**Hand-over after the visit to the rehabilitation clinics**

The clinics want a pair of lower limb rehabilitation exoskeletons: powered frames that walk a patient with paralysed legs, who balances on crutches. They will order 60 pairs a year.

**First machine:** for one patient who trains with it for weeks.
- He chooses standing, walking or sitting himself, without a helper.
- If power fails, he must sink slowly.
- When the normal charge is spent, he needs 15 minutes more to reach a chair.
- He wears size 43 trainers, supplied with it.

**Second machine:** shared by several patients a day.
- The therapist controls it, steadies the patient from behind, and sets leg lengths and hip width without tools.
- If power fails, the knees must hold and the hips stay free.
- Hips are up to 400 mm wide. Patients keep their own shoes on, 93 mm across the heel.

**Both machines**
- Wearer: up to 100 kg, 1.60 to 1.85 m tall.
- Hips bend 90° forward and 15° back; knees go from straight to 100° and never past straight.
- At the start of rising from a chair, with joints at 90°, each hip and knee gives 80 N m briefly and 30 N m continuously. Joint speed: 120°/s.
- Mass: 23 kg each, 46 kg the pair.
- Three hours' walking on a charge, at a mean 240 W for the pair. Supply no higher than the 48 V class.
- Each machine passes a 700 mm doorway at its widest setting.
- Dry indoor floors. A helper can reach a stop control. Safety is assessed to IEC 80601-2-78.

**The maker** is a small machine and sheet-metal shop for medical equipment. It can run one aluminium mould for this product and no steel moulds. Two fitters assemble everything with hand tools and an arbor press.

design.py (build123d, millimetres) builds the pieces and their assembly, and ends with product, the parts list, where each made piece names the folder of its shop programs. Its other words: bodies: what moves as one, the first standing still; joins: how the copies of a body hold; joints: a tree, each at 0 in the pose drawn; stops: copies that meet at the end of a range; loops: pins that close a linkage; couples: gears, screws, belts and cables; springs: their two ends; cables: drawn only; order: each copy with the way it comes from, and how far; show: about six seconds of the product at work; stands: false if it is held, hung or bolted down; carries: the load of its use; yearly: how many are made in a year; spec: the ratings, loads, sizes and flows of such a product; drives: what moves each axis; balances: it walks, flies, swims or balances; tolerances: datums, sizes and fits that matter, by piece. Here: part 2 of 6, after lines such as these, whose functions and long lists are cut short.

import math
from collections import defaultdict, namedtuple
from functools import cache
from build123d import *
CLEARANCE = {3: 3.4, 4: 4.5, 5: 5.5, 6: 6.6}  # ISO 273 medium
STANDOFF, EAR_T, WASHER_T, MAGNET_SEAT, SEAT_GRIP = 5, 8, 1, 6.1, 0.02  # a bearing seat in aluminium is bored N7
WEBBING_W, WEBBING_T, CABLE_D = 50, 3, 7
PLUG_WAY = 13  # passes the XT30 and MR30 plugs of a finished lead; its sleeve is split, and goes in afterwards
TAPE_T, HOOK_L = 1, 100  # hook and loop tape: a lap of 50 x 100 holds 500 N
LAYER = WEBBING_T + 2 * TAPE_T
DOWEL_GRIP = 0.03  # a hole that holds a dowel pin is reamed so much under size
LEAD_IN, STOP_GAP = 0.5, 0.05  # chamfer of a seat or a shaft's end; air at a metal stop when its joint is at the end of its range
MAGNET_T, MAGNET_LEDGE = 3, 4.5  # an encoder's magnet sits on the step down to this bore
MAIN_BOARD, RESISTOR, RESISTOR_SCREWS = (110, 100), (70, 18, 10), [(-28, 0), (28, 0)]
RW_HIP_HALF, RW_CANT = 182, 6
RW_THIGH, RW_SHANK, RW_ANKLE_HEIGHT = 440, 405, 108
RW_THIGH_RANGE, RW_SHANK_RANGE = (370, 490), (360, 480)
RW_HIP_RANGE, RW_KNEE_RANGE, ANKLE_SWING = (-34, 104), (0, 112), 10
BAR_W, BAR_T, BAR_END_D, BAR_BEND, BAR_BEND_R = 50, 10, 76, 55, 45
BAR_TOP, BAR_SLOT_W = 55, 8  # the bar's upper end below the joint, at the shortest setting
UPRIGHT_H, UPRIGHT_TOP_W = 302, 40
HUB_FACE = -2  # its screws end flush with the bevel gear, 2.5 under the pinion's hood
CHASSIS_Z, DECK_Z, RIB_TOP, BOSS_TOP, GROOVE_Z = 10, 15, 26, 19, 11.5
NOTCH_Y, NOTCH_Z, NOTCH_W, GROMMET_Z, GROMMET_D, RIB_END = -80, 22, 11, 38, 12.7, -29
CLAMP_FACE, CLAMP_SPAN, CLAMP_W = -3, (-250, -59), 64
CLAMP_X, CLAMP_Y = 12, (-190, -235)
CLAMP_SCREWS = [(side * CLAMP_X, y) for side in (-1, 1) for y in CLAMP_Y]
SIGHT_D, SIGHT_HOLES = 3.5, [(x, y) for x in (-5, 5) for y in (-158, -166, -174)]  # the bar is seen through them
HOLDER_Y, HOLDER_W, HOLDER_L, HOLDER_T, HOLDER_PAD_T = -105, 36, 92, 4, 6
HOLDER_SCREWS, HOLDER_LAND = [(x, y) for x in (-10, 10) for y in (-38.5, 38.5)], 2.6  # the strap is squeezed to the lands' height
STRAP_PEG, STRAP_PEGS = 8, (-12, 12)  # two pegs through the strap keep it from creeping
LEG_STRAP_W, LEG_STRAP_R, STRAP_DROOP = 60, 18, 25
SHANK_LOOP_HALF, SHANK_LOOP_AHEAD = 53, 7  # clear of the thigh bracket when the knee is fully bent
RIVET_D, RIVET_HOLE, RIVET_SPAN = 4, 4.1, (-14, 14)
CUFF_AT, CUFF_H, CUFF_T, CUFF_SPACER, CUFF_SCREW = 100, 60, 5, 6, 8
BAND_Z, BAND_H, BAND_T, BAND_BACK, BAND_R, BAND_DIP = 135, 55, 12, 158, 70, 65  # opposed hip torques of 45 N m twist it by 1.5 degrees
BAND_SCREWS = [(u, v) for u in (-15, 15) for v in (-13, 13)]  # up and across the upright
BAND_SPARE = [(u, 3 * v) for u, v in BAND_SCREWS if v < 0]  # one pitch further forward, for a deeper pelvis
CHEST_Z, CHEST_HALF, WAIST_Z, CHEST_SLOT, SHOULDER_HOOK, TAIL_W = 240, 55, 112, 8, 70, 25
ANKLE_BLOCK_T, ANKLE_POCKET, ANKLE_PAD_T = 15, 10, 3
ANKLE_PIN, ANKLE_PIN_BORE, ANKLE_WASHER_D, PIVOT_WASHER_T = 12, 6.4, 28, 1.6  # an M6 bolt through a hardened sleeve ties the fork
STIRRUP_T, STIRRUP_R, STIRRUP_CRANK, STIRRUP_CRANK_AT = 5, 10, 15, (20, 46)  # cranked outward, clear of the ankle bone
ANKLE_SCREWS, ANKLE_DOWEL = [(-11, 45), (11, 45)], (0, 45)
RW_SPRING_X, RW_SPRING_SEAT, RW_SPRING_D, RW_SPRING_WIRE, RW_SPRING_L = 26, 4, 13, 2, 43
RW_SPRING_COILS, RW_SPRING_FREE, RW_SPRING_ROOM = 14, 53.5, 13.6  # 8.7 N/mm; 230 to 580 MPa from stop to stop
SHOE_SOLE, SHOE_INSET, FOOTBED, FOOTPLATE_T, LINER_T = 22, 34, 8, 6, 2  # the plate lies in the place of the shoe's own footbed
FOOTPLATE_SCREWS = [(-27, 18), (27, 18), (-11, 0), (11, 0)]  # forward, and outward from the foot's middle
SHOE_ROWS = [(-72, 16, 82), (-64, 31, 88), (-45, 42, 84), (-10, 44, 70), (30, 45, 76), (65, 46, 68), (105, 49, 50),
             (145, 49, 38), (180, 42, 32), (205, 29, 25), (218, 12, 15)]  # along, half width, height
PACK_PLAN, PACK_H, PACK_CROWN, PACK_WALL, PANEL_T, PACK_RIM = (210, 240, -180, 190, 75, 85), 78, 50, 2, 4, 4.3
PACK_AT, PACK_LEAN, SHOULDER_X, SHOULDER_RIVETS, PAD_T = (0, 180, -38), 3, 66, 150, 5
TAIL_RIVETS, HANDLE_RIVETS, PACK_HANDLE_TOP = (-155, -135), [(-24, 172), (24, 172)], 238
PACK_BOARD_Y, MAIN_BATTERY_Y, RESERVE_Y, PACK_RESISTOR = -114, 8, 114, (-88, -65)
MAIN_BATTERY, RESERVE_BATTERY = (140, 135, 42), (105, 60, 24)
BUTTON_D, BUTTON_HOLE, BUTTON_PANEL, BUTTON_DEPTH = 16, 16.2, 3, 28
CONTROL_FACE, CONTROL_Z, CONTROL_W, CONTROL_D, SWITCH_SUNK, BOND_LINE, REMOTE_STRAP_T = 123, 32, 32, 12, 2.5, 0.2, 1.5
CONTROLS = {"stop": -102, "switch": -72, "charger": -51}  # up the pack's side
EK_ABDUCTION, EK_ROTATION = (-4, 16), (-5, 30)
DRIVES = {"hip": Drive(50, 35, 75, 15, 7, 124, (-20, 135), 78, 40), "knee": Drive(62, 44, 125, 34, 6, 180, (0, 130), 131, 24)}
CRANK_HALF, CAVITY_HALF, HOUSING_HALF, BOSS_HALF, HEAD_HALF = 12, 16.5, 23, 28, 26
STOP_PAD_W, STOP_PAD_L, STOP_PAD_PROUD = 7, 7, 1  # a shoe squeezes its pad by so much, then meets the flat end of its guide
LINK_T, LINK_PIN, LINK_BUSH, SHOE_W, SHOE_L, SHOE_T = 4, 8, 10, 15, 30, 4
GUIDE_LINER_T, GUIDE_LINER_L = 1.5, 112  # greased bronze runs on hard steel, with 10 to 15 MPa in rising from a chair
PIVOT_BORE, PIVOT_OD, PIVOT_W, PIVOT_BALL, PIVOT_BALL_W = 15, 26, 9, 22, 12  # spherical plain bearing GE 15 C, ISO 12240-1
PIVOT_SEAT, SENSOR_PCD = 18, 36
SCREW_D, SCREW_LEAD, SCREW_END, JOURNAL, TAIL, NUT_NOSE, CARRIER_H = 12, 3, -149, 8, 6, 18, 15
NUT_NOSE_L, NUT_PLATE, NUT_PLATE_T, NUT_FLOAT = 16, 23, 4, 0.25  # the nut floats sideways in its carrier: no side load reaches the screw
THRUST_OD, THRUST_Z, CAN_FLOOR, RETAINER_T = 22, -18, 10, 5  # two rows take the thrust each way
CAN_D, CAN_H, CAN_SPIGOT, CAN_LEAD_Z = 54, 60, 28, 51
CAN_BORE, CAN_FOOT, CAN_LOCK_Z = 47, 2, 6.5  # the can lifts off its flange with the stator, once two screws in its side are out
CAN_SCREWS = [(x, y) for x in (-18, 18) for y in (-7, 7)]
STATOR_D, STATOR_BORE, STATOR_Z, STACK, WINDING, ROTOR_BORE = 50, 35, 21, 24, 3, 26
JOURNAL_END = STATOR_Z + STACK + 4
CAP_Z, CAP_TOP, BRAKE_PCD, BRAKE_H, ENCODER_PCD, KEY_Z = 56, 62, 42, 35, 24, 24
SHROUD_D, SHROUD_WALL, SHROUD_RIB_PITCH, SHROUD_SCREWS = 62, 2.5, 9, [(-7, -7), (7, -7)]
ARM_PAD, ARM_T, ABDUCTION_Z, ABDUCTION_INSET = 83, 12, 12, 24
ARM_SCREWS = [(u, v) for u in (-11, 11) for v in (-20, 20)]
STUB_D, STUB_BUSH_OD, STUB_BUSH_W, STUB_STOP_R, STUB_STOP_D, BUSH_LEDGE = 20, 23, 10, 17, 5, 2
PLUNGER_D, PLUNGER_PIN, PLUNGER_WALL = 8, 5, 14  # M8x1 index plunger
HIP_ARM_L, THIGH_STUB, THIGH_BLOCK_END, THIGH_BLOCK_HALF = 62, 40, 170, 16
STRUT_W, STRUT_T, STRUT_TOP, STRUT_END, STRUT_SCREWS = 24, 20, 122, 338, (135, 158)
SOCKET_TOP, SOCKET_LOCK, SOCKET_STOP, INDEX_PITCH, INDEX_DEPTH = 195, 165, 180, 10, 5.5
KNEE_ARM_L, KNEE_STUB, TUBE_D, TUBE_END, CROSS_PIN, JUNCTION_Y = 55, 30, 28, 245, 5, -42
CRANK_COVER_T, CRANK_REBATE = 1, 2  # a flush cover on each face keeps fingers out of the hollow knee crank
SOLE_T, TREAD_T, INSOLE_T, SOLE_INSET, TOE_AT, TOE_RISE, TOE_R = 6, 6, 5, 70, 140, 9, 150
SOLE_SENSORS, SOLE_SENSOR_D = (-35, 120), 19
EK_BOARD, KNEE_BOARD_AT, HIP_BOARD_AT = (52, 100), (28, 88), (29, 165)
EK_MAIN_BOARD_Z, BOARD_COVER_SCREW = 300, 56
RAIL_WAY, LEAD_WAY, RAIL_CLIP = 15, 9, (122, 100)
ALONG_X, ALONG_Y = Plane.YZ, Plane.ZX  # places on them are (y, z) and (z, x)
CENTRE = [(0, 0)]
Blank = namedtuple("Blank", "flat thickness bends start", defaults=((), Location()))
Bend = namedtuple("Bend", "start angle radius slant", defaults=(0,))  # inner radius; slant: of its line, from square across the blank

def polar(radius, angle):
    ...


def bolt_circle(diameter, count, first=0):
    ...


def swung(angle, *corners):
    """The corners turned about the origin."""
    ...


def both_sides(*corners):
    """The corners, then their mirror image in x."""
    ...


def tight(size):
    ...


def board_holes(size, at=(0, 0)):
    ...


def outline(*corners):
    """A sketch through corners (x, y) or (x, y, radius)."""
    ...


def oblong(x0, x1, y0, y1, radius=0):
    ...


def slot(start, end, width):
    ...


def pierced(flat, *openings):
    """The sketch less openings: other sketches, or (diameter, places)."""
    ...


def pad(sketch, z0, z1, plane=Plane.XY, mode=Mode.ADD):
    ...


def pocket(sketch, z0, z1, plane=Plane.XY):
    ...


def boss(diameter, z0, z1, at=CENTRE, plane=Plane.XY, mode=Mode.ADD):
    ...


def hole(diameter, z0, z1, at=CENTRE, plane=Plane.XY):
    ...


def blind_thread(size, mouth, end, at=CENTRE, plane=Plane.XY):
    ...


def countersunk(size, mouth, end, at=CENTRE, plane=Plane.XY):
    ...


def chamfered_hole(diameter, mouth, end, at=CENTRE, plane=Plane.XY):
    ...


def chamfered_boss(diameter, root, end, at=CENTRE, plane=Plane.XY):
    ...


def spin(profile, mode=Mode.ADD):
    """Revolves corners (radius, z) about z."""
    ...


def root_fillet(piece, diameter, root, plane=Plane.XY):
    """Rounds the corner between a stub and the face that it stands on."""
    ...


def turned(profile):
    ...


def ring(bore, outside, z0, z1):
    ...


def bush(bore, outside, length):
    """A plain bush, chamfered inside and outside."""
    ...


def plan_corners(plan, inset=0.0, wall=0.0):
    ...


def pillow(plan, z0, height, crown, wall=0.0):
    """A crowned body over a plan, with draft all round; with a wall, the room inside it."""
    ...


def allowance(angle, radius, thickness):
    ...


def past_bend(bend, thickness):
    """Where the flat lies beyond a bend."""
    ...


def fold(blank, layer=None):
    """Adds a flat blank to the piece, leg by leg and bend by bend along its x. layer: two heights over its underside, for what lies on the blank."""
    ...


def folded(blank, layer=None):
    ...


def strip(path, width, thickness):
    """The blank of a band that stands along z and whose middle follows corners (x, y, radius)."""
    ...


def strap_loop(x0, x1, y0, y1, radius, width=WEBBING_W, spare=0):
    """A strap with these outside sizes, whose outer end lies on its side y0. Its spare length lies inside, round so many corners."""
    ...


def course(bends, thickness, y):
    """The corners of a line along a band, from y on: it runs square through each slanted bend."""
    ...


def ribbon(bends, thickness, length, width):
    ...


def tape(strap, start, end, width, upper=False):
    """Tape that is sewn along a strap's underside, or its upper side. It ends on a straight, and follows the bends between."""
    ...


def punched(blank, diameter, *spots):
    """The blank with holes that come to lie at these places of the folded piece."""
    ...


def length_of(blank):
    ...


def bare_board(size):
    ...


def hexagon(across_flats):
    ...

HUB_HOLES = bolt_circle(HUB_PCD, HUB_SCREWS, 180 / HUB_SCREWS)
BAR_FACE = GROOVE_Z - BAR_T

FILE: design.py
def wall_bush(bore, mouth, rim=2):
    r = GROMMET_D / 2
    return turned([(bore / 2, -5), (r, -5), (r + 0.7, -2.8), (r, -2.8), (r, 0), (r + 1.5, 0), (r + 1, rim), *mouth])


def make_strain_relief_bush():
    return wall_bush(CABLE_D, [(CABLE_D / 2, 2)])


def make_grommet():
    return wall_bush(4, [(2, 2)])


def make_blind_grommet():
    return wall_bush(8, [(0, 0.8), (0, -0.4), (4, -0.4)], 0.8)


# ---------------------------------------------------------------- ReWalk: frame
def make_rewalk_clamp_plate():
    with BuildPart() as plate:
        pad(oblong(-CLAMP_W / 2, CLAMP_W / 2, *CLAMP_SPAN, 4), CLAMP_FACE, CHASSIS_Z - 1)
        for end in (-1, 1):  # the strap holder stands on a land at each edge of the strap
            pad(Pos(0, HOLDER_Y) * oblong(-HOLDER_W / 2, HOLDER_W / 2, end * (LEG_STRAP_W / 2 + 1), end * HOLDER_L / 2, 3), CLAMP_FACE - HOLDER_LAND, CLAMP_FACE)
        boss(STRAP_PEG, CLAMP_FACE - HOLDER_LAND, CLAMP_FACE, [(0, HOLDER_Y + y) for y in STRAP_PEGS])
        pocket(oblong(-BAR_W / 2 - 0.3, BAR_W / 2 + 0.3, *CLAMP_SPAN), BAR_FACE, CHASSIS_Z)
        countersunk(6, CLAMP_FACE, BAR_FACE, CLAMP_SCREWS)
        hole(4, CLAMP_FACE - HOLDER_LAND, BAR_FACE, [(x, HOLDER_Y + y) for x, y in HOLDER_SCREWS])
        hole(SIGHT_D, CLAMP_FACE, BAR_FACE, SIGHT_HOLES)
    return plate.part


def bar_slots(lengths):
    """The two slots whose ends stop a bar at its shortest and longest setting."""
    play = (BAR_SLOT_W - 6) / 2 - 0.1
    return [slot((lengths[0] + CLAMP_Y[1] + play, y), (lengths[1] + CLAMP_Y[0] - play, y), BAR_SLOT_W) for y in (-CLAMP_X, CLAMP_X)]


def round_ended(bar):
    with BuildSketch() as flat:
        add(bar)
        Circle(BAR_END_D / 2)
        fillet([v for v in flat.vertices() if 0 < v.X < BAR_END_D / 2], 30)
    return pierced(flat.sketch, (12, CENTRE))


THIGH_BAR_BEND, UPRIGHT_BEND = Bend(BAR_BEND, RW_CANT, BAR_BEND_R), Bend(BAR_BEND, -RW_CANT, BAR_BEND_R)
CUFF_HOLES = [(CUFF_AT - CUFF_SCREW, 0), (CUFF_AT + CUFF_SCREW, 0)]


def rewalk_thigh_bar_blank():
    bar = round_ended(oblong(0, RW_THIGH_RANGE[0] - BAR_TOP, -BAR_W / 2, BAR_W / 2, 5))
    return Blank(pierced(bar, *bar_slots(RW_THIGH_RANGE)), BAR_T, [THIGH_BAR_BEND])


def make_rewalk_thigh_bar():
    with BuildPart() as bar:
        fold(rewalk_thigh_bar_blank())
        countersunk(5, 0, BAR_T, HUB_HOLES)
        hole(5, 0, BAR_T, CUFF_HOLES, Plane(past_bend(THIGH_BAR_BEND, BAR_T)))
    return bar.part


def rewalk_upright_blank():
    half = [(0, BAR_W / 2), (BAND_Z + 40, BAR_W / 2, 60), (BAND_Z + 70, UPRIGHT_TOP_W / 2, 60), (UPRIGHT_H, UPRIGHT_TOP_W / 2, 6)]
    bar = round_ended(outline(*[(x, -y, *r) for x, y, *r in half], *reversed(half)))
    return Blank(pierced(bar, *[slot((CHEST_Z - 25, y), (UPRIGHT_H - 15, y), BAR_SLOT_W) for y in (-CHEST_SLOT, CHEST_SLOT)]), BAR_T, [UPRIGHT_BEND])


def make_rewalk_upright():
    with BuildPart() as upright:
        fold(rewalk_upright_blank())
        countersunk(5, 0, BAR_T, HUB_HOLES)
        hole(5, 0, BAR_T, [(BAND_Z + u, v) for u, v in BAND_SCREWS], Plane(past_bend(UPRIGHT_BEND, BAR_T)))
    return upright.part


def rewalk_shank_bar_blank():
    return Blank(pierced(oblong(-14, RW_SHANK_RANGE[0] - BAR_TOP, -BAR_W / 2, BAR_W / 2, 8), *bar_slots(RW_SHANK_RANGE)), BAR_T)


def make_rewalk_shank_bar():
    with BuildPart() as bar:
        fold(rewalk_shank_bar_blank())
        hole(tight(ANKLE_PIN), 0, BAR_T)
        hole(5, 0, BAR_T, [(y, x) for x, y in ANKLE_SCREWS])
        hole(tight(6), 0, BAR_T, [ANKLE_DOWEL[::-1]])
    return bar.part


ON_HUB = Pos(0, 0, HUB_FACE - BAR_T) * Rot(0, 0, 90)  # a bar on a unit's output face
UPRIGHT_FACE = (Pos(0, 0, RW_HIP_HALF) * Rot(RW_CANT, 0, 0) * ON_HUB * past_bend(UPRIGHT_BEND, BAR_T) * Pos(BAND_Z, 0, 0)).position
BAND_HALF, BAND_HEIGHT = UPRIGHT_FACE.Z, UPRIGHT_FACE.Y


BAND_LEVEL, BAND_LOW, BAND_SKEW, DIP_R, SLEEVE_T = 88, 18, 14, 25, 1.5  # half widths at which the band's dip begins and ends
BAND_SLANT = math.degrees(math.atan2(BAND_DIP, BAND_LEVEL - BAND_SKEW - BAND_LOW))


def rewalk_pelvic_band_blank():
    x, top = BAND_HALF - BAND_T / 2, BAND_H / 2
    band = strip([(x, -55), (x, BAND_BACK, BAND_R), (-x, BAND_BACK, BAND_R), (-x, -55)], BAND_H, BAND_T)
    middle = length_of(band) / 2
    half = [(BAND_LOW, BAND_DIP - top, DIP_R), (BAND_LEVEL - BAND_SKEW, -top, DIP_R), (middle, -top, 6), (middle, top, 6), (BAND_LEVEL, top, DIP_R),
            (BAND_LOW + BAND_SKEW, BAND_DIP + top, DIP_R)]
    return band._replace(flat=outline(*[(middle + u, *rest) for u, *rest in both_sides(*half)]))


def band_sleeve_blank(slant):
    x, y, r = (polar(BAND_H, slant)[0] + polar(BAND_SKEW, slant)[1] + SLEEVE_T) / 2 + 1, (BAND_T + SLEEVE_T) / 2, 1.5 * SLEEVE_T
    return strip(both_sides((0.5, -y), (x, -y, r), (x, y, r)), 26, SLEEVE_T)


def make_rewalk_middle_band_sleeve():
    return folded(band_sleeve_blank(0))


def make_rewalk_side_band_sleeve():
    return folded(band_sleeve_blank(BAND_SLANT))


def make_rewalk_pelvic_band():
    with BuildPart() as band:
        fold(rewalk_pelvic_band_blank())
        for side in (-1, 1):
            countersunk(5, side * (BAND_HALF - BAND_T), side * BAND_HALF, [(v, u) for u, v in BAND_SCREWS + BAND_SPARE], ALONG_X)
    return band.part


def rewalk_thigh_bracket_blank():
    front = 72
    bracket = strip([(-front, CUFF_T / 2), (75, CUFF_T / 2, 55), (75, 86)], CUFF_H, CUFF_T)
    slots = [oblong(x - 3, x + 3, -WEBBING_W / 2 - 0.5, WEBBING_W / 2 + 0.5, 2) for x in (10, 36, length_of(bracket) - 10)]
    return bracket._replace(flat=pierced(bracket.flat, *slots))


def make_rewalk_thigh_bracket():
    with BuildPart() as bracket:
        fold(rewalk_thigh_bracket_blank())
        countersunk(5, CUFF_T, 0, [(-CUFF_SCREW, 0), (CUFF_SCREW, 0)], ALONG_Y)
    return bracket.part


def rewalk_bracket_spacer_blank():
    return Blank(pierced(oblong(-16, 16, -20, 20, 3), (6, [(-CUFF_SCREW, 0), (CUFF_SCREW, 0)])), CUFF_SPACER)


def make_rewalk_bracket_spacer():
    return folded(rewalk_bracket_spacer_blank())


def rewalk_strap_holder_blank():
    return Blank(oblong(-HOLDER_W / 2, HOLDER_W / 2, -HOLDER_L / 2, HOLDER_L / 2, 4), HOLDER_T)


def make_rewalk_strap_holder():
    """A flat bridge over the strap, screwed down at both ends: the strap's peak of 750 N gives 90 MPa."""
    with BuildPart() as holder:
        fold(rewalk_strap_holder_blank())
        countersunk(4, HOLDER_T, 0, HOLDER_SCREWS)
    return holder.part


def rewalk_holder_pad_blank():
    return Blank(oblong(-HOLDER_W / 2 - 6, HOLDER_W / 2 + 6, -HOLDER_L / 2 - 4, HOLDER_L / 2 + 4, 10), HOLDER_PAD_T)


def make_rewalk_holder_pad():
    return folded(rewalk_holder_pad_blank())


# ---------------------------------------------------------------- ReWalk: ankle and foot
TONGUE_L, TONGUE_HALF = 33, 13  # the stirrup's tapered tongue stops the ankle, flat against the block: 120 N m are 4.5 kN and 45 MPa
ANKLE_BLOCK_OUTLINE = both_sides((20, -14, 10), (35, 11), (35, 52, 6))


def make_rewalk_ankle_block():
    wall, half = TONGUE_HALF + STOP_GAP, RW_SPRING_ROOM / 2
    with BuildPart() as block:
        pad(outline(*ANKLE_BLOCK_OUTLINE), -ANKLE_BLOCK_T, 0)
        pocket(outline(*both_sides((40, -20), (40, 11), (wall, 11), (wall, TONGUE_L + 4, 3.2))), -ANKLE_POCKET, 0)
        for side in (-1, 1):  # for either leg
            pocket(Pos(side * RW_SPRING_X, 0) * oblong(-half, half, -20, RW_SPRING_SEAT + RW_SPRING_L, 1.6), -RW_SPRING_ROOM, 0)
        hole(6, -ANKLE_BLOCK_T, 0)
        hole(6 + DOWEL_GRIP, -ANKLE_BLOCK_T, 0, [ANKLE_DOWEL])
        countersunk(5, -ANKLE_BLOCK_T, 0, ANKLE_SCREWS)
    return block.part


def make_ankle_sleeve():
    return bush(ANKLE_PIN_BORE, ANKLE_PIN, ANKLE_POCKET + BAR_T)


def make_pivot_washer():
    return ring(6.4, 18, 0, PIVOT_WASHER_T)


def rewalk_ankle_pad_blank():
    return Blank(outline(*ANKLE_BLOCK_OUTLINE), ANKLE_PAD_T)


def make_rewalk_ankle_pad():
    return folded(rewalk_ankle_pad_blank())


ANKLE_WASHER_T = (ANKLE_POCKET - STIRRUP_T) / 2 - 0.15  # 47 N m sideways press their edges with 23 MPa
ANKLE_WASHER_PROFILE = [(ANKLE_PIN / 2 + 0.1, 0), (ANKLE_WASHER_D / 2, 0), (ANKLE_WASHER_D / 2, ANKLE_WASHER_T), (ANKLE_PIN / 2 + 0.1, ANKLE_WASHER_T)]


def make_rewalk_ankle_washer():
    return turned(ANKLE_WASHER_PROFILE)


STIRRUP_DROP = RW_ANKLE_HEIGHT - SHOE_SOLE + FOOTBED - FOOTPLATE_T
FOOT_MIDDLE, STIRRUP_FOOT = -STIRRUP_CRANK - SHOE_INSET, [(35, 12, 3), (19, 6, 4), (19, -9, 5)]


def rewalk_stirrup_blank():
    head, leg, radius, level = STIRRUP_T / 2, STIRRUP_T / 2 - STIRRUP_CRANK, STIRRUP_R + STIRRUP_T / 2, STIRRUP_DROP - STIRRUP_T / 2
    tip = STIRRUP_FOOT[-1][1]
    band = strip([(0, head), (STIRRUP_CRANK_AT[0], head, radius), (STIRRUP_CRANK_AT[1], leg, radius), (level, leg, radius), (level, FOOT_MIDDLE + tip)], BAR_W, STIRRUP_T)
    middle = length_of(band) + tip
    half = [*swung(ANKLE_SWING, (TONGUE_HALF, TONGUE_L, 2)), ((TONGUE_HALF - polar(RW_SPRING_SEAT, ANKLE_SWING)[1]) / polar(1, ANKLE_SWING)[0], RW_SPRING_SEAT, 5),
            (RW_SPRING_X + 7, RW_SPRING_SEAT, 1), (RW_SPRING_X + 7, -6, 3), (22, -13, 4), (22, -57, 10), (STIRRUP_FOOT[0][0], 4 - band.bends[-1].start, 8),
            *[(x, y - middle, r) for x, y, r in STIRRUP_FOOT]]
    return Blank(outline(*swung(90, *both_sides(*half))), STIRRUP_T, band.bends)


def make_rewalk_stirrup():
    with BuildPart() as stirrup:
        fold(rewalk_stirrup_blank())
        hole(ANKLE_PIN + 0.2, 0, STIRRUP_T)
        hole(5, STIRRUP_DROP - STIRRUP_T, STIRRUP_DROP, [(x, FOOT_MIDDLE + y) for x, y in FOOTPLATE_SCREWS], ALONG_X)
    return stirrup.part


def make_rewalk_ankle_spring():
    return ring(RW_SPRING_D - 2 * RW_SPRING_WIRE, RW_SPRING_D, 0, RW_SPRING_L)


def rewalk_footplate_blank():
    return Blank(outline((-60, -32, 27), (150, -43, 28), (150, 43, 28), (-60, 32, 27)), FOOTPLATE_T)


LEAD_ASIDE = 12  # the toe sensor's lead passes the stirrup's foot


def rewalk_insole_blank():
    heel, toe = SOLE_SENSORS
    stirrup = outline((heel - 9, 50), (heel - 5, 0), (-22, -LEAD_ASIDE - 2.5, 3), (20, -LEAD_ASIDE - 2.5, 1), (20, 5, 3), (36, 11, 3), (36, 50))
    flat = pierced(rewalk_footplate_blank().flat, stirrup, slot((16, -LEAD_ASIDE + 0.5), (toe, 0), 5), (SOLE_SENSOR_D + 1, [(heel, 0), (toe, 0)]))
    return Blank(flat, INSOLE_T)


def make_rewalk_insole():
    return folded(rewalk_insole_blank())


def rewalk_foot_liner_blank():
    """It covers sensors, leads and the stirrup's foot."""
    return Blank(pierced(rewalk_footplate_blank().flat, *[oblong(-70, 37, side * (SHOE_INSET - STIRRUP_R), side * 50, 3) for side in (-1, 1)]), LINER_T)


def make_rewalk_foot_liner():
    return folded(rewalk_foot_liner_blank())


def make_rewalk_footplate():
    with BuildPart() as plate:
        fold(rewalk_footplate_blank())
        countersunk(5, 0, FOOTPLATE_T, sorted({(x, side * y) for x, y in FOOTPLATE_SCREWS for side in (-1, 1)}))  # for either foot
    return plate.part


def shoe_last(rows, grow=0.0, sink=0.0):
    arch = [(1, 0), (0.99, 0.35), (0.92, 0.66), (0.62, 0.92), (0, 1), (-0.62, 0.92), (-0.92, 0.66), (-0.99, 0.35), (-1, 0)]
    sections = [[Vector(x, u * (half + grow), v * (height + grow + sink) - sink) for u, v in arch] for x, half, height in rows]
    return Solid.make_loft([Wire([Edge.make_spline(p, parameters=list(range(len(p)))), Edge.make_line(p[-1], p[0])]) for p in sections])


def shoe_upper(fastening):
    """fastening: the bands across the instep, each as its rows, its thickness and the height of its ends."""
    with BuildPart() as ribs:
        for z in (12, 21, 30):
            wave = [(-60, z + 6), (-10, z + 14, 60), (60, z - 5, 60), (170, z - 8)]
            pad(outline(*wave, *[(x, y + 3, *r) for x, y, *r in reversed(wave)]), -60, 60, Plane.XZ)
        add(shoe_last(SHOE_ROWS, 1.2), mode=Mode.INTERSECT)
    with BuildPart() as upper:
        add(shoe_last(SHOE_ROWS))
        add(ribs.part)
        pad(oblong(-74, -71, -6, 6, 1), 45, 98)  # heel tab
        for rows, thickness, low in fastening:
            add(shoe_last(rows, thickness).split(Plane.XY.offset(low)))
        add(shoe_last(SHOE_ROWS[1:-1], -4, 1), mode=Mode.SUBTRACT)
        pocket(oblong(-62, 42, -34, 34, 30), 30, 100)
        pocket(oblong(-33, 33, -40.5, 40.5, 6), 14, 100)  # the collar gives round the stirrup
    return upper.part


def make_shoe_upper():
    return shoe_upper([(rows, 3, 24) for rows in ([(48, 45, 74), (66, 46, 68)], [(73, 47, 65), (91, 48, 56)], [(98, 48, 53), (116, 49, 46)])])


def make_laced_shoe_upper():
    laces = [(50, 45, 73), (64, 46, 68), (78, 47, 62), (92, 48, 56), (106, 49, 50), (120, 49, 45)]
    return shoe_upper([([(x, half, height), (x + 5, half, height - 2)], 2.5, 0.85 * height) for x, half, height in laces])


def make_shoe_sole():
    with BuildPart() as sole:
        pad(outline((-76, -45, 38), (30, -47, 200), (150, -55, 120), (222, -36, 38), (222, 36, 38), (150, 55, 120), (30, 47, 200), (-76, 45, 38)), -SHOE_SOLE, 0)
        pocket(outline((-61, -34, 28), (151, -44, 28), (151, 44, 28), (-61, 34, 28)), -FOOTBED, 0)
        pocket(outline((60, -SHOE_SOLE), (160, -SHOE_SOLE, 300), (230, -9), (230, -30), (60, -30)), -60, 60, Plane.XZ)
    return sole.part


# ---------------------------------------------------------------- ReWalk: straps and backpack
def leg_strap(length, half_width, lapped, middle=0):
    """A straight strap that lies flat under its holder, on y = 0, and hangs from there. Its ends lap on so many of the loop's other sides."""
    (cos, sin), t = polar(1, STRAP_DROOP), WEBBING_T
    droop, clear = Vector(0, cos, -sin), LEG_STRAP_W / 2 * sin + 2
    sides = [(Vector(middle + half_width, 0), Vector(-cos, -sin * sin, -cos * sin)), (droop * length, Vector(0, 1) - droop * 2 * cos),
             (Vector(middle - half_width, 0), Vector(cos, -sin * sin, -cos * sin)), (Vector(), Vector(0, 1))]  # a point of each, and the way into the loop
    sides = [(at + way * LAYER * (k < lapped), way) for k, (at, way) in enumerate(sides)] + sides[:lapped]
    frames, bends = [Plane(sides[0][0] + droop * (LEG_STRAP_R + clear + 6), x_dir=droop, z_dir=sides[0][1]).location], []
    for k, (at, way) in enumerate(sides[1:], 1):
        at, tip = ((frames[-1].inverse() * Pos(spot)).position for spot in (at, at + way))
        way, outer = tip - at, LEG_STRAP_R - LAYER * (k < lapped)
        angle, slant = math.acos(way.Z), math.atan2(-way.Y, -way.X)
        bends.append(Bend(way.dot(at) / way.X - outer * math.tan(angle / 2) / math.cos(slant), math.degrees(angle), outer - t, math.degrees(slant)))
        frames.append(frames[-1] * past_bend(bends[-1], t))
    end = bends[-1].start + allowance(bends[-1].angle, bends[-1].radius, t) / math.cos(slant) + bends[0].start
    under_holder = frames[3] * Pos(course(bends[:3], t, 0)[-1])
    strap = Blank(ribbon(bends, t, round(end), LEG_STRAP_W), t, bends, Pos(0, 0, -under_holder.position.Z) * frames[0])
    return punched(strap, STRAP_PEG + 0.2, *[(0, t / 2, z) for z in STRAP_PEGS])


def rewalk_thigh_strap_blank():
    return leg_strap(120, 76, 3)


def make_rewalk_thigh_strap():
    return folded(rewalk_thigh_strap_blank())


def rewalk_left_shank_strap_blank():
    return leg_strap(195, SHANK_LOOP_HALF, 1, -SHANK_LOOP_AHEAD)


def make_rewalk_left_shank_strap():
    return folded(rewalk_left_shank_strap_blank())


def rewalk_right_shank_strap_blank():
    return leg_strap(92, SHANK_LOOP_HALF, 3, SHANK_LOOP_AHEAD)


def make_rewalk_right_shank_strap():
    return folded(rewalk_right_shank_strap_blank())


def rewalk_chest_strap_blank():
    """Threaded out through one slot of each upright and back through the other; its lap lies in front."""
    half, outside, inside = WEBBING_T / 2, BAND_HALF + BAR_T + WEBBING_T / 2, BAND_HALF - 4
    round_web = [(x, y, 1.5 * WEBBING_T) for x, y in ((inside, -CHEST_SLOT), (outside, -CHEST_SLOT), (outside, CHEST_SLOT), (inside, CHEST_SLOT))]
    slotted, under = [(inside, half - CHEST_HALF, 28), *round_web, (inside, CHEST_HALF - half, 28)], half - CHEST_HALF + LAYER
    return strip([(-130, under), (inside, under, 28), *both_sides(*slotted)[1:], (130, half - CHEST_HALF)], WEBBING_W, WEBBING_T)


def make_rewalk_chest_strap():
    return folded(rewalk_chest_strap_blank())


def rewalk_waist_strap_blank():
    return strap_loop(BAND_T - BAND_HALF, BAND_HALF - BAND_T, -100, BAND_BACK - BAND_T / 2, BAND_R, 70)


def make_rewalk_waist_strap():
    return folded(rewalk_waist_strap_blank())


def rewalk_shoulder_strap_blank():
    """From the pack's panel forward over the chest strap, in (y, z) from the hips."""
    on_pack = [(PACK_AT[1] + y, PACK_AT[2] + z, *r) for y, z, *r in swung(PACK_LEAN, (-PAD_T / 2, SHOULDER_RIVETS - 20), (-PAD_T / 2, 245, 30))]
    over, front = CHEST_Z + (WEBBING_W + PAD_T) / 2 + 6, -CHEST_HALF - 2 * TAPE_T - PAD_T / 2
    strap = strip([*on_pack, (70, over, 30), (front, over, 8), (front, over - 10 - SHOULDER_HOOK)], WEBBING_W + 10, PAD_T)
    return strap._replace(flat=pierced(strap.flat, (RIVET_HOLE, [(20, y) for y in RIVET_SPAN])))


def make_rewalk_shoulder_strap():
    return folded(rewalk_shoulder_strap_blank())


def rewalk_pack_tail_blank():
    """The shoulder strap's lower half, which closes on the upper one with hook and loop."""
    return Blank(pierced(oblong(-TAIL_W / 2, TAIL_W / 2, TAIL_RIVETS[0] - 10, SHOULDER_RIVETS - 25, 3), (RIVET_HOLE, [(0, y) for y in TAIL_RIVETS])), WEBBING_T)


def make_rewalk_pack_tail():
    return folded(rewalk_pack_tail_blank())


def make_rewalk_shoulder_strap_hook_tape():
    strap = rewalk_shoulder_strap_blank()
    return tape(strap, length_of(strap) - SHOULDER_HOOK, length_of(strap), WEBBING_W, upper=True)


def make_rewalk_pack_tail_loop_tape():
    return folded(Blank(oblong(-TAIL_W / 2, TAIL_W / 2, TAIL_RIVETS[1] + 25, SHOULDER_RIVETS - 28), TAPE_T))


def make_rewalk_pack_rest_loop_tape():
    """On the chest strap: the shoulder straps hold to it while the pack is not worn."""
    return folded(Blank(oblong(-WEBBING_W / 2, WEBBING_W / 2, -WEBBING_W / 2, WEBBING_W / 2), TAPE_T))


def rewalk_pack_handle_blank():
    low, top = HANDLE_RIVETS[0][1] - 10, PACK_HANDLE_TOP
    return Blank(pierced(outline(*both_sides((14, top - 20, 13), (14, low, 3), (34, low, 3), (34, top, 32))), (RIVET_HOLE, HANDLE_RIVETS)), PAD_T)


def make_rewalk_pack_handle():
    return folded(rewalk_pack_handle_blank())


def rewalk_side_pad_blank():
    return Blank(outline((-32, 40, 20), (-38, -90, 80), (-14, -165, 12), (14, -165, 12), (38, -90, 80), (32, 40, 20)), PAD_T)


def make_rewalk_side_pad():
    return folded(rewalk_side_pad_blank())


def battery_ears(size, y):
    return [(side * (size[0] / 2 + 7), y) for side in (-1, 1)]


def make_rewalk_pack_panel():
    with BuildPart() as panel:
        fold(rewalk_pack_panel_blank())
        hole(4, 0, PANEL_T, battery_ears(MAIN_BATTERY, MAIN_BATTERY_Y) + battery_ears(RESERVE_BATTERY, RESERVE_Y) + PACK_RESISTOR_SCREWS)
        hole(3, 0, PANEL_T, board_holes(MAIN_BOARD, (0, PACK_BOARD_Y)))
    return panel.part


def rewalk_pack_panel_blank():
    return Blank(pierced(outline(*plan_corners(PACK_PLAN)), (RIVET_HOLE, UPPER_RIVETS + LOWER_RIVETS)), PANEL_T)


UPPER_RIVETS = [(side * SHOULDER_X + x, SHOULDER_RIVETS) for side in (-1, 1) for x in RIVET_SPAN] + HANDLE_RIVETS
LOWER_RIVETS = [(side * SHOULDER_X, y) for side in (-1, 1) for y in TAIL_RIVETS]
PACK_RESISTOR_SCREWS = [(PACK_RESISTOR[0] + y, PACK_RESISTOR[1] + x) for x, y in RESISTOR_SCREWS]
CONTROL_AT = {name: [(y, CONTROL_Z)] for name, y in CONTROLS.items()}
CONTROL_ROOM = {"stop": 26, "switch": 16, "charger": 16}


def make_rewalk_control_panel():
    """The stop button stands free on it; the main switch is sunk, safe from a helper's grasp."""
    inside = CONTROL_FACE - 25
    with BuildPart() as panel:
        pad(slot(*CONTROL_AT["stop"], *CONTROL_AT["charger"], CONTROL_W), inside, CONTROL_FACE, ALONG_X)
        add(Pos(BOND_LINE, 0) * pillow(PACK_PLAN, PACK_RIM, PACK_H, PACK_CROWN), mode=Mode.SUBTRACT)
        hole(CONTROL_ROOM["stop"], inside, CONTROL_FACE - BUTTON_PANEL, CONTROL_AT["stop"], ALONG_X)
        hole(BUTTON_HOLE + 0.2, inside, CONTROL_FACE, CONTROL_AT["stop"], ALONG_X)
        hole(CONTROL_D + 0.2, inside, CONTROL_FACE, CONTROL_AT["switch"] + CONTROL_AT["charger"], ALONG_X)
        hole(18, CONTROL_FACE - SWITCH_SUNK, CONTROL_FACE, CONTROL_AT["switch"], ALONG_X)
    return panel.part


def make_main_switch():
    r = CONTROL_D / 2
    return turned([(0, -20), (r, -20), (r, 0), (r + 1.5, 0), (r + 1, 1.2), (4.5, 1.2), (4.5, 2), (0, 2)])


def make_charging_socket():
    r = CONTROL_D / 2
    return turned([(0, -20), (r, -20), (r, 0), (r + 1.5, 0), (r + 1, 2), (2.8, 2), (2.8, -8), (1.25, -8), (1.25, 0), (0, 0)])


def make_wrist_remote():
    """Out of use it is buckled round the pack's handle."""
    with BuildPart() as remote:
        pad(oblong(-17, 17, -32, 9, 8), REMOTE_STRAP_T, 12)
        pocket(oblong(-12, 12, -16, 3, 2), 11.5, 12)
        boss(6, 12, 13, [(x, -24) for x in (-9, 0, 9)])
    return remote.part


def make_wrist_strap():
    t = REMOTE_STRAP_T
    with BuildPart() as strap:
        pad(oblong(-23 - t, t, -PAD_T - t, t, t), -8, 8, ALONG_X)
        pocket(oblong(-23, 0, -PAD_T, 0), -8, 8, ALONG_X)
    return strap.part


PACK_CABLE_SEATS = [Plane((side * 10, PACK_PLAN[2] + 0.8, 23), z_dir=(0, -1, 0.06)) for side in (-1, 1)]


def pack_form(wall=0.0):
    """The pack with the raised Y on its back; with a wall, the room inside it."""
    crown = PACK_RIM + PACK_H - wall
    with BuildPart() as form:
        add(pillow(PACK_PLAN, PACK_RIM, PACK_H, PACK_CROWN, wall))
        loft([Pos(0, 0, crown + z) * outline(*both_sides((22 - inset, inset - 120, 8), (24 - inset, 5 + inset / 2, 20), (54 - inset, 40 + inset / 2, 14),
                                                         (44 - inset, 128 - inset, 24))) for z, inset in ((-1, wall / 3), (2.5, 5 + wall / 3))])
    return form.part


def make_rewalk_pack_shell():
    with BuildPart() as shell:
        add(pack_form())
        add(pack_form(PACK_WALL), mode=Mode.SUBTRACT)
        for name, diameter in CONTROL_ROOM.items():
            hole(diameter - 1, CONTROL_FACE - 40, CONTROL_FACE, CONTROL_AT[name], ALONG_X)
        for seat in PACK_CABLE_SEATS:
            hole(GROMMET_D, -5, 2, plane=seat)
    return shell.part


def make_rewalk_pack_zip():
    corners = plan_corners(PACK_PLAN, -1, -1)
    return folded(strip([(20, corners[0][1]), *corners, (-20, corners[0][1])], 14, 2))


def eared_battery(size):
    with BuildPart() as battery:
        pad(oblong(-size[0] / 2, size[0] / 2, -size[1] / 2, size[1] / 2, 8), 0, size[2])
        pad(slot(*battery_ears(size, 0), 16), 0, EAR_T)
        hole(CLEARANCE[4], 0, EAR_T, battery_ears(size, 0))
    return battery.part


def make_rewalk_main_board():
    return bare_board(MAIN_BOARD)


def make_rewalk_main_battery():
    return eared_battery(MAIN_BATTERY)


def make_rewalk_reserve_battery():
    return eared_battery(RESERVE_BATTERY)


# ---------------------------------------------------------------- Ekso: the ball-screw drives
HIP, KNEE = DRIVES["hip"], DRIVES["knee"]


def crank_pin(drive, flexion):
    return polar(drive.crank, drive.pin_angle + drive.tilt - flexion)


def nut_height(drive, flexion):
    x, y = crank_pin(drive, flexion)
    return y + math.sqrt(drive.link ** 2 - (drive.offset - x) ** 2)


def gear_ratio(drive, flexion):
    """Turns of the screw for a turn of the joint."""
    return 360 * (nut_height(drive, flexion - 0.5) - nut_height(drive, flexion + 0.5)) / SCREW_LEAD


def stop_heights(drive):
    """Where the upper and the lower end of the shoes' guides lie."""
    reach = SHOE_L / 2 + STOP_GAP
    return nut_height(drive, drive.range[0]) + reach, nut_height(drive, drive.range[1]) - reach


Housing = namedtuple("Housing", "outline cavity screws dowels")
HOUSINGS = {
    "hip": Housing([(HIP.offset + HEAD_HALF, HIP.head), (HIP.offset - HEAD_HALF, HIP.head), (HIP.offset - HEAD_HALF, 72, 20), (12, 46, 20), (-46, 10, 14),
                    (-18, -38, 20), (36, -50, 15), (72, -42, 12), *swung(HIP.tilt, (ARM_PAD, -22, 8)), (HIP.offset + HEAD_HALF, (ARM_PAD - polar(HIP.offset + HEAD_HALF, HIP.tilt)[0]) / polar(1, HIP.tilt)[1])],
                   [(66, 110, 4), (33, 110, 4), (33, 75, 10), (18, 38, 4), (-4, 28, 2), (-10, 42), (-70, 42), (-70, -60), (50, -60), (50, -33, 2), (66, -33, 4)],
                   [(71, 76), (28.5, 100), (72, -24)], [(28.5, 86), (58, -39)]),
    "knee": Housing([(KNEE.offset + HEAD_HALF, KNEE.head), (4, KNEE.head, 7),
                     *swung(KNEE.tilt, (18, SOCKET_TOP, 3), (-STRUT_W / 2 - PLUNGER_WALL, SOCKET_TOP, 4), (-STRUT_W / 2 - PLUNGER_WALL, 152, 8), (-21, 140, 10),
                            (-21, 62, 10), (-14, 36, 12), (-27, 8, 20), (-20, -26, 20)), (55, -16, 40), (KNEE.offset + HEAD_HALF, 20, 20)],
                    [(74, 166, 4), (14, 166, 4), (1, 148, 4), (10, 62), (-40, 57), (-40, -60), (100, -20), (64, 16, 2), (84.5, 46, 6), (84.5, 142, 6)],
                    [(82.5, 162), (3, 163), (80, 27), *swung(KNEE.tilt, (-19, 185), (-16.5, 75))], [(24, 173), *swung(KNEE.tilt, (-16.5, 100))]),
}
ARM_FACE = Plane(Rot(0, 0, HIP.tilt) * ALONG_X.location)  # the hip housing's rear face is upright
ALONG_THIGH = Rot(0, 0, KNEE.tilt)
BOARD_COVER_SCREWS = [(KNEE_BOARD_AT[0], KNEE_BOARD_AT[1] + end * BOARD_COVER_SCREW) for end in (-1, 1)]

def housing_half(joint, side):
    """The half on this side of the drive's middle plane: 1 is the lid, -1 takes the screws' threads."""
    drive, shape = DRIVES[joint], HOUSINGS[joint]
    floor, face, x = side * CAVITY_HALF, side * HOUSING_HALF, drive.offset
    (top, bottom), beyond = stop_heights(drive), STOP_PAD_L - STOP_PAD_PROUD - STOP_PAD_W / 2
    with BuildPart() as half:
        pad(outline(*shape.outline), 0, face)
        boss(SENSOR_PCD + 7, face, side * BOSS_HALF)
        pocket(outline(*shape.cavity), 0, floor)
        pocket(oblong(x - SHOE_W / 2 - GUIDE_LINER_T, x + SHOE_W / 2 + GUIDE_LINER_T, bottom, top, 1.6), floor, floor + side * SHOE_T)
        pocket(slot((x, bottom - beyond), (x, top + beyond), STOP_PAD_W), 0, floor + side * SHOE_T)
        pocket(oblong(x - CAN_SPIGOT / 2, x + CAN_SPIGOT / 2, drive.head - 22, drive.head), 0, side * CAN_SPIGOT / 2)
        chamfered_hole(PIVOT_OD - SEAT_GRIP, floor, floor + side * PIVOT_W)
        hole(PIVOT_OD - 4, floor, side * BOSS_HALF)
        hole(3, floor, side * BOSS_HALF, bolt_circle(SENSOR_PCD, 2))
        hole(3, 0, face, [(x + u, drive.head + v) for u, v in SHROUD_SCREWS])
        hole(4 if side > 0 else tight(4), 0, side * 9, shape.dowels)
        blind_thread(4, drive.head, drive.head - 9, [(v, x + u) for u, v in CAN_SCREWS if v * side > 0], ALONG_Y)
        if side > 0:
            hole(CLEARANCE[3], 0, face, shape.screws)
            hole(6, face - 4, face, shape.screws)
        else:
            blind_thread(3, 0, -8, shape.screws)
        if joint == "hip":
            blind_thread(5, ARM_PAD, ARM_PAD - 9.5, [(ABDUCTION_Z + v, u) for u, v in ARM_SCREWS if u * side > 0], ARM_FACE)
        else:
            pocket(oblong(-STRUT_W / 2, STRUT_W / 2, 40, SOCKET_TOP + 1), 0, side * STRUT_T / 2, Plane(ALONG_THIGH))
            hole(3, 0, face, board_holes(EK_BOARD, KNEE_BOARD_AT) + BOARD_COVER_SCREWS)
            for relief in (oblong(14, 45, 40, 137, 6.5), oblong(36, 62, -4, 35, 6.5)):  # for weight
                pocket(relief, floor, floor + side * SHOE_T)
            if side > 0:
                hole(PLUNGER_D, -STRUT_W / 2 - PLUNGER_WALL, -STRUT_W / 2, [(SOCKET_LOCK, 5.5)], Plane(ALONG_THIGH * ALONG_X.location))
            else:
                hole(5, 0, face, [(0, SOCKET_STOP)], Plane(ALONG_THIGH))
    return half.part


def make_ekso_hip_housing():
    return housing_half("hip", -1)


def make_ekso_hip_housing_lid():
    return housing_half("hip", 1)


def make_ekso_knee_housing():
    return housing_half("knee", -1)


def make_ekso_knee_housing_lid():
    return housing_half("knee", 1)


def stop_pin_at(limits, side, middle):
    """A stub's stop pin, set off the middle of its slot so that the stub turns through these limits."""
    return polar(STUB_STOP_R, middle + side * sum(limits) / 2)


def make_ekso_hip_crank():
    end = -HIP_ARM_L - THIGH_STUB - 0.2
    with BuildPart() as crank:
        pad(outline(*swung(HIP.pin_angle, (HIP.crank + 7.5, -7.5, 7), (HIP.crank + 7.5, 7.5, 7)), (-14, 14, 13), (-13, -38, 10), (-22, -50, 4),
                    (-22, -HIP_ARM_L), (13, -HIP_ARM_L), (13, -14, 8)), -CRANK_HALF, CRANK_HALF)
        chamfered_boss(STUB_D - 0.04, -HIP_ARM_L, end, plane=ALONG_Y)
        root_fillet(crank, STUB_D - 0.04, -HIP_ARM_L, ALONG_Y)
        pocket(oblong(-9, 9, -36, -14, 6.5), -CRANK_HALF, CRANK_HALF)  # the housing covers it at every angle
        for side in (-1, 1):
            chamfered_hole(PIVOT_SEAT, side * CRANK_HALF, -side * CRANK_HALF)
        hole(tight(LINK_PIN), -CRANK_HALF, CRANK_HALF, [polar(HIP.crank, HIP.pin_angle)])
        blind_thread(6, end, end + 11, plane=ALONG_Y)
        hole(tight(STUB_STOP_D), -HIP_ARM_L, 8 - HIP_ARM_L, [stop_pin_at(EK_ROTATION, side, 270) for side in (-1, 1)], ALONG_Y)
        index = slot(*[(k - HIP_ARM_L - THIGH_STUB / 2, 0) for k in (-0.5, 0.5)], PLUNGER_PIN + 0.1)  # long, so that the pin drops in with the leg hanging
        pocket(index, -STUB_D / 2, INDEX_DEPTH - STUB_D / 2, ALONG_X)
    return crank.part


REBATE_FLOOR = CRANK_HALF - CRANK_COVER_T - BOND_LINE


def crank_window(margin=0):
    with BuildSketch() as window:
        add(outline((-10, -14, 6.5), (-10, -32, 6.5), (28, -32, 6.5), (49.5, -6.5, 20), (46, 15, 6.5), (14, 15, 6.5), (14, -14, 14)))
        if margin:
            offset(amount=margin)
    return window.sketch


def ekso_crank_cover_blank():
    return Blank(crank_window(CRANK_REBATE - 0.2), CRANK_COVER_T)


def make_ekso_crank_cover():
    return folded(ekso_crank_cover_blank())


def make_ekso_knee_crank():
    rim = KNEE.crank + 9
    with BuildPart() as crank:
        pad(outline((*polar(rim + 2, -8), 30), (*polar(rim + 2, 26), 45), (*polar(rim + 1, 58), 8), (4, 15, 10), (-15, 14, 13), (-15, -KNEE_ARM_L),
                    (15, -KNEE_ARM_L)), -CRANK_HALF, CRANK_HALF)
        chamfered_boss(STUB_D - 0.2, -KNEE_ARM_L, -KNEE_ARM_L - KNEE_STUB, plane=ALONG_Y)
        root_fillet(crank, STUB_D - 0.2, -KNEE_ARM_L, ALONG_Y)
        pocket(crank_window(), -CRANK_HALF, CRANK_HALF)
        for side in (-1, 1):
            pocket(crank_window(CRANK_REBATE), side * REBATE_FLOOR, side * CRANK_HALF)
            chamfered_hole(PIVOT_SEAT, side * CRANK_HALF, -side * CRANK_HALF)
        hole(tight(LINK_PIN), -CRANK_HALF, CRANK_HALF, [polar(KNEE.crank, KNEE.pin_angle)])
        hole(tight(CROSS_PIN), -CRANK_HALF, CRANK_HALF, [(0, -KNEE_ARM_L - KNEE_STUB / 2)])
        hole(6, -CRANK_HALF, CRANK_HALF, [(0, JUNCTION_Y)])
    return crank.part


def make_sensor_connector():
    return turned([(0, -8), (3, -8), (3, 0), (7, 0), (7, 20, 2), (0, 20)])


def mirrored_in_z(*corners):
    return [*[(r, -z) for r, z in reversed(corners)], *corners]


PIVOT_MIDDLE = CAVITY_HALF + PIVOT_W / 2
PIVOT_STEP, PIVOT_END = PIVOT_MIDDLE - PIVOT_BALL_W / 2, PIVOT_MIDDLE + PIVOT_BALL_W / 2
PIVOT_JOURNAL = [(PIVOT_SEAT / 2 - 0.3, PIVOT_STEP), (PIVOT_BORE / 2 + 0.01, PIVOT_STEP), (PIVOT_BORE / 2 + 0.01, PIVOT_END - LEAD_IN), (PIVOT_BORE / 2 - LEAD_IN, PIVOT_END)]
PIVOT_SHAFT_PROFILE = [(MAGNET_LEDGE / 2, -PIVOT_END), *[(r, -z) for r, z in reversed(PIVOT_JOURNAL)], (PIVOT_SEAT / 2 + 0.02, LEAD_IN - PIVOT_STEP),
                       (PIVOT_SEAT / 2 + 0.02, CRANK_HALF), (11, CRANK_HALF), (11, PIVOT_STEP - 0.5), (PIVOT_SEAT / 2 - 0.3, PIVOT_STEP - 0.5), *PIVOT_JOURNAL,
                       (MAGNET_SEAT / 2, PIVOT_END), (MAGNET_SEAT / 2, PIVOT_END - MAGNET_T), (MAGNET_LEDGE / 2, PIVOT_END - MAGNET_T)]
SPIGOT_END = THRUST_Z - 2
FLANGE_PROFILE = [(8.5, SPIGOT_END), (CAN_SPIGOT / 2 - LEAD_IN, SPIGOT_END), (CAN_SPIGOT / 2 - 0.03, SPIGOT_END + LEAD_IN),
                  (CAN_SPIGOT / 2 - 0.03, 0), (CAN_D / 2, 0), (CAN_D / 2, CAN_FOOT),
                  (CAN_BORE / 2 - 0.02, CAN_FOOT), (CAN_BORE / 2 - 0.02, CAN_FLOOR - LEAD_IN), (CAN_BORE / 2 - LEAD_IN, CAN_FLOOR), (THRUST_OD / 2 + 0.4, CAN_FLOOR),
                  (THRUST_OD / 2 - 0.005, CAN_FLOOR - 0.4), (THRUST_OD / 2 - 0.005, THRUST_Z), (8.5, THRUST_Z)]
CAN_PROFILE = [(CAN_BORE / 2, CAN_FOOT), (CAN_D / 2, CAN_FOOT), (CAN_D / 2, CAN_H), (STATOR_D / 2 + LEAD_IN, CAN_H), (STATOR_D / 2, CAN_H - LEAD_IN),
               (STATOR_D / 2, STATOR_Z), (CAN_BORE / 2, STATOR_Z)]
ROTOR_HUB_PROFILE = [(JOURNAL / 2, CAN_FLOOR), (6, CAN_FLOOR), (6, STATOR_Z - 3), (ROTOR_BORE / 2 + 1, STATOR_Z - 3), (ROTOR_BORE / 2 + 1, STATOR_Z),
                     (ROTOR_BORE / 2 - 0.02, STATOR_Z), (ROTOR_BORE / 2 - 0.02, STATOR_Z + STACK - 0.5), (ROTOR_BORE / 2 - 0.5, STATOR_Z + STACK),
                     (JOURNAL / 2, STATOR_Z + STACK)]
CAP_PROFILE = [(5, CAP_Z), (STATOR_D / 2 - 0.4, CAP_Z), (STATOR_D / 2 + 0.04, CAP_Z + 0.6), (STATOR_D / 2 + 0.04, CAN_H), (CAN_D / 2, CAN_H),
               (CAN_D / 2, CAP_TOP), (5, CAP_TOP)]
BRAKE_SCREWS, ENCODER_SCREWS = bolt_circle(BRAKE_PCD, 3), bolt_circle(ENCODER_PCD, 2, 90)


def make_ekso_pivot_shaft():
    """Austenitic, so that it leaves the field of the encoder's magnet alone. It is pressed into the crank up to its collar."""
    return turned(PIVOT_SHAFT_PROFILE)


def make_pivot_bearing_inner_ring():
    with BuildPart() as ball:
        add(ring(PIVOT_BORE, PIVOT_OD, -PIVOT_BALL_W / 2, PIVOT_BALL_W / 2))
        Sphere(PIVOT_BALL / 2, mode=Mode.INTERSECT)
    return ball.part


def make_pivot_bearing_outer_ring():
    with BuildPart() as race:
        boss(PIVOT_OD, -PIVOT_W / 2, PIVOT_W / 2)
        Sphere(PIVOT_BALL / 2 + 0.02, mode=Mode.SUBTRACT)
    return race.part


def link_blank(drive):
    with BuildSketch() as flat:
        add(oblong(0, drive.link, -5.5, 5.5))
        with Locations((0, 0), (drive.link, 0)):
            Circle(7.5)
        fillet([v for v in flat.vertices() if abs(v.Y) > 1], 8)
    return Blank(flat.sketch, LINK_T)


def link(drive):
    with BuildPart() as piece:
        fold(link_blank(drive))
        hole(LINK_BUSH, 0, LINK_T, [(0, 0), (drive.link, 0)])
    return piece.part


def make_ekso_hip_link():
    return link(HIP)


def make_ekso_knee_link():
    return link(KNEE)


def make_link_bush():
    return ring(LINK_PIN + 0.07, LINK_BUSH, 0, LINK_T)


NUT_SEAT = -CARRIER_H / 2
NUT_PLATE_AT = NUT_SEAT + NUT_NOSE_L - NUT_PLATE_T


def make_ekso_nut_carrier():
    """It lies between the ball nut's shoulder and the nut plate, whose torque its two cheeks take."""
    reach, cheek = CAVITY_HALF + SHOE_T - 0.2, NUT_PLATE / 2 + NUT_FLOAT
    with BuildPart() as carrier:
        pad(oblong(-14, 14, -CARRIER_H / 2, CARRIER_H / 2, 1), -CRANK_HALF, CRANK_HALF)
        boss(LINK_PIN - 0.02, -reach, reach)
        pocket(oblong(-cheek, cheek, NUT_PLATE_AT - STOP_GAP, CARRIER_H), -CRANK_HALF, CRANK_HALF)
        hole(NUT_NOSE + 2 * NUT_FLOAT, -CARRIER_H / 2, CARRIER_H / 2, plane=ALONG_Y)
    return carrier.part


def ekso_nut_plate_blank():
    return Blank(oblong(-NUT_PLATE / 2, NUT_PLATE / 2, -NUT_PLATE / 2, NUT_PLATE / 2, 1), NUT_PLATE_T)


def make_ekso_nut_plate():
    with BuildPart() as plate:
        fold(ekso_nut_plate_blank())
        hole(NUT_NOSE, 0, NUT_PLATE_T)
    return plate.part


def make_ekso_guide_shoe():
    """Its retaining compound cures while it lies in its guide, so it bears along its whole length. The notches carry grease."""
    with BuildPart() as shoe:
        pad(oblong(0.04 - SHOE_W / 2, SHOE_W / 2 - 0.04, -SHOE_L / 2, SHOE_L / 2, 1), 0, SHOE_T - 0.1)
        hole(LINK_PIN + 0.02, 0, SHOE_T)
        hole(3.4, 0, SHOE_T, both_sides(*[(SHOE_W / 2 + 0.9, y) for y in (-7, 7)]))
    return shoe.part


def ekso_guide_liner_blank():
    return Blank(oblong(-GUIDE_LINER_L / 2, GUIDE_LINER_L / 2, -SHOE_T / 2, SHOE_T / 2, 0.5), GUIDE_LINER_T)


def make_ekso_guide_liner():
    return folded(ekso_guide_liner_blank())


def ekso_stop_pad_blank():
    return Blank(outline(*both_sides((STOP_PAD_W / 2, -STOP_PAD_PROUD), (STOP_PAD_W / 2, STOP_PAD_L - STOP_PAD_PROUD, STOP_PAD_W / 2))), SHOE_T)


def make_ekso_stop_pad():
    return folded(ekso_stop_pad_blank())


def make_ball_screw():
    with BuildPart() as screw:
        spin([(0, SCREW_END), (SCREW_D / 2, SCREW_END), (SCREW_D / 2, THRUST_Z), (JOURNAL / 2, THRUST_Z), (JOURNAL / 2, JOURNAL_END), (TAIL / 2, JOURNAL_END),
              (TAIL / 2, 73), (0, 73)])
        add(make_rotor_key(), mode=Mode.SUBTRACT)
        pocket(oblong(TAIL / 2 - 0.5, TAIL, -TAIL, TAIL), CAP_TOP, 73)
    return screw.part


def make_ball_nut():
    bore, seat, tip = SCREW_D / 2, NUT_SEAT, NUT_SEAT + NUT_NOSE_L
    return turned([(bore, seat - 24), (11, seat - 24), (11, seat), (NUT_NOSE / 2, seat), (NUT_NOSE / 2, tip), (bore, tip)])


def make_rotor_key():
    with BuildPart() as key:
        pad(oblong(JOURNAL / 2 - 1.2, JOURNAL / 2 + 0.8, -0.98, 0.98), KEY_Z, KEY_Z + 12)
    return key.part


def make_rotor_nut():
    with BuildPart() as nut:
        pad(hexagon(13), 0, 4)
        hole(JOURNAL, 0, 4)
    return nut.part


def make_thrust_bearing_inner_ring():
    return ring(JOURNAL - 0.005, 13, THRUST_Z, CAN_FLOOR)


def make_thrust_bearing_outer_ring():
    return ring(13.5, THRUST_OD, THRUST_Z, CAN_FLOOR)


def make_ekso_motor_flange():
    with BuildPart() as flange:
        spin(FLANGE_PROFILE)
        hole(CLEARANCE[4], 0, CAN_FLOOR, CAN_SCREWS)
        for side in (-1, 1):
            blind_thread(3, side * CAN_BORE / 2, side * (CAN_BORE / 2 - 8), [(CAN_LOCK_Z, 0)], ALONG_Y)
    return flange.part


def make_ekso_motor_can():
    with BuildPart() as can:
        spin(CAN_PROFILE)
        hole(PLUG_WAY, STATOR_D / 2 - 2, CAN_D / 2, [(0, CAN_LEAD_Z)], ALONG_X)
        for side in (-1, 1):
            countersunk(3, side * CAN_D / 2, side * (CAN_BORE / 2 - 1), [(CAN_LOCK_Z, 0)], ALONG_Y)
    return can.part


def make_split_sleeve():
    return ring(9.4, PLUG_WAY, -6, 0)


def make_lead_sleeve():
    return ring(7.4, LEAD_WAY, -6.5, 0)
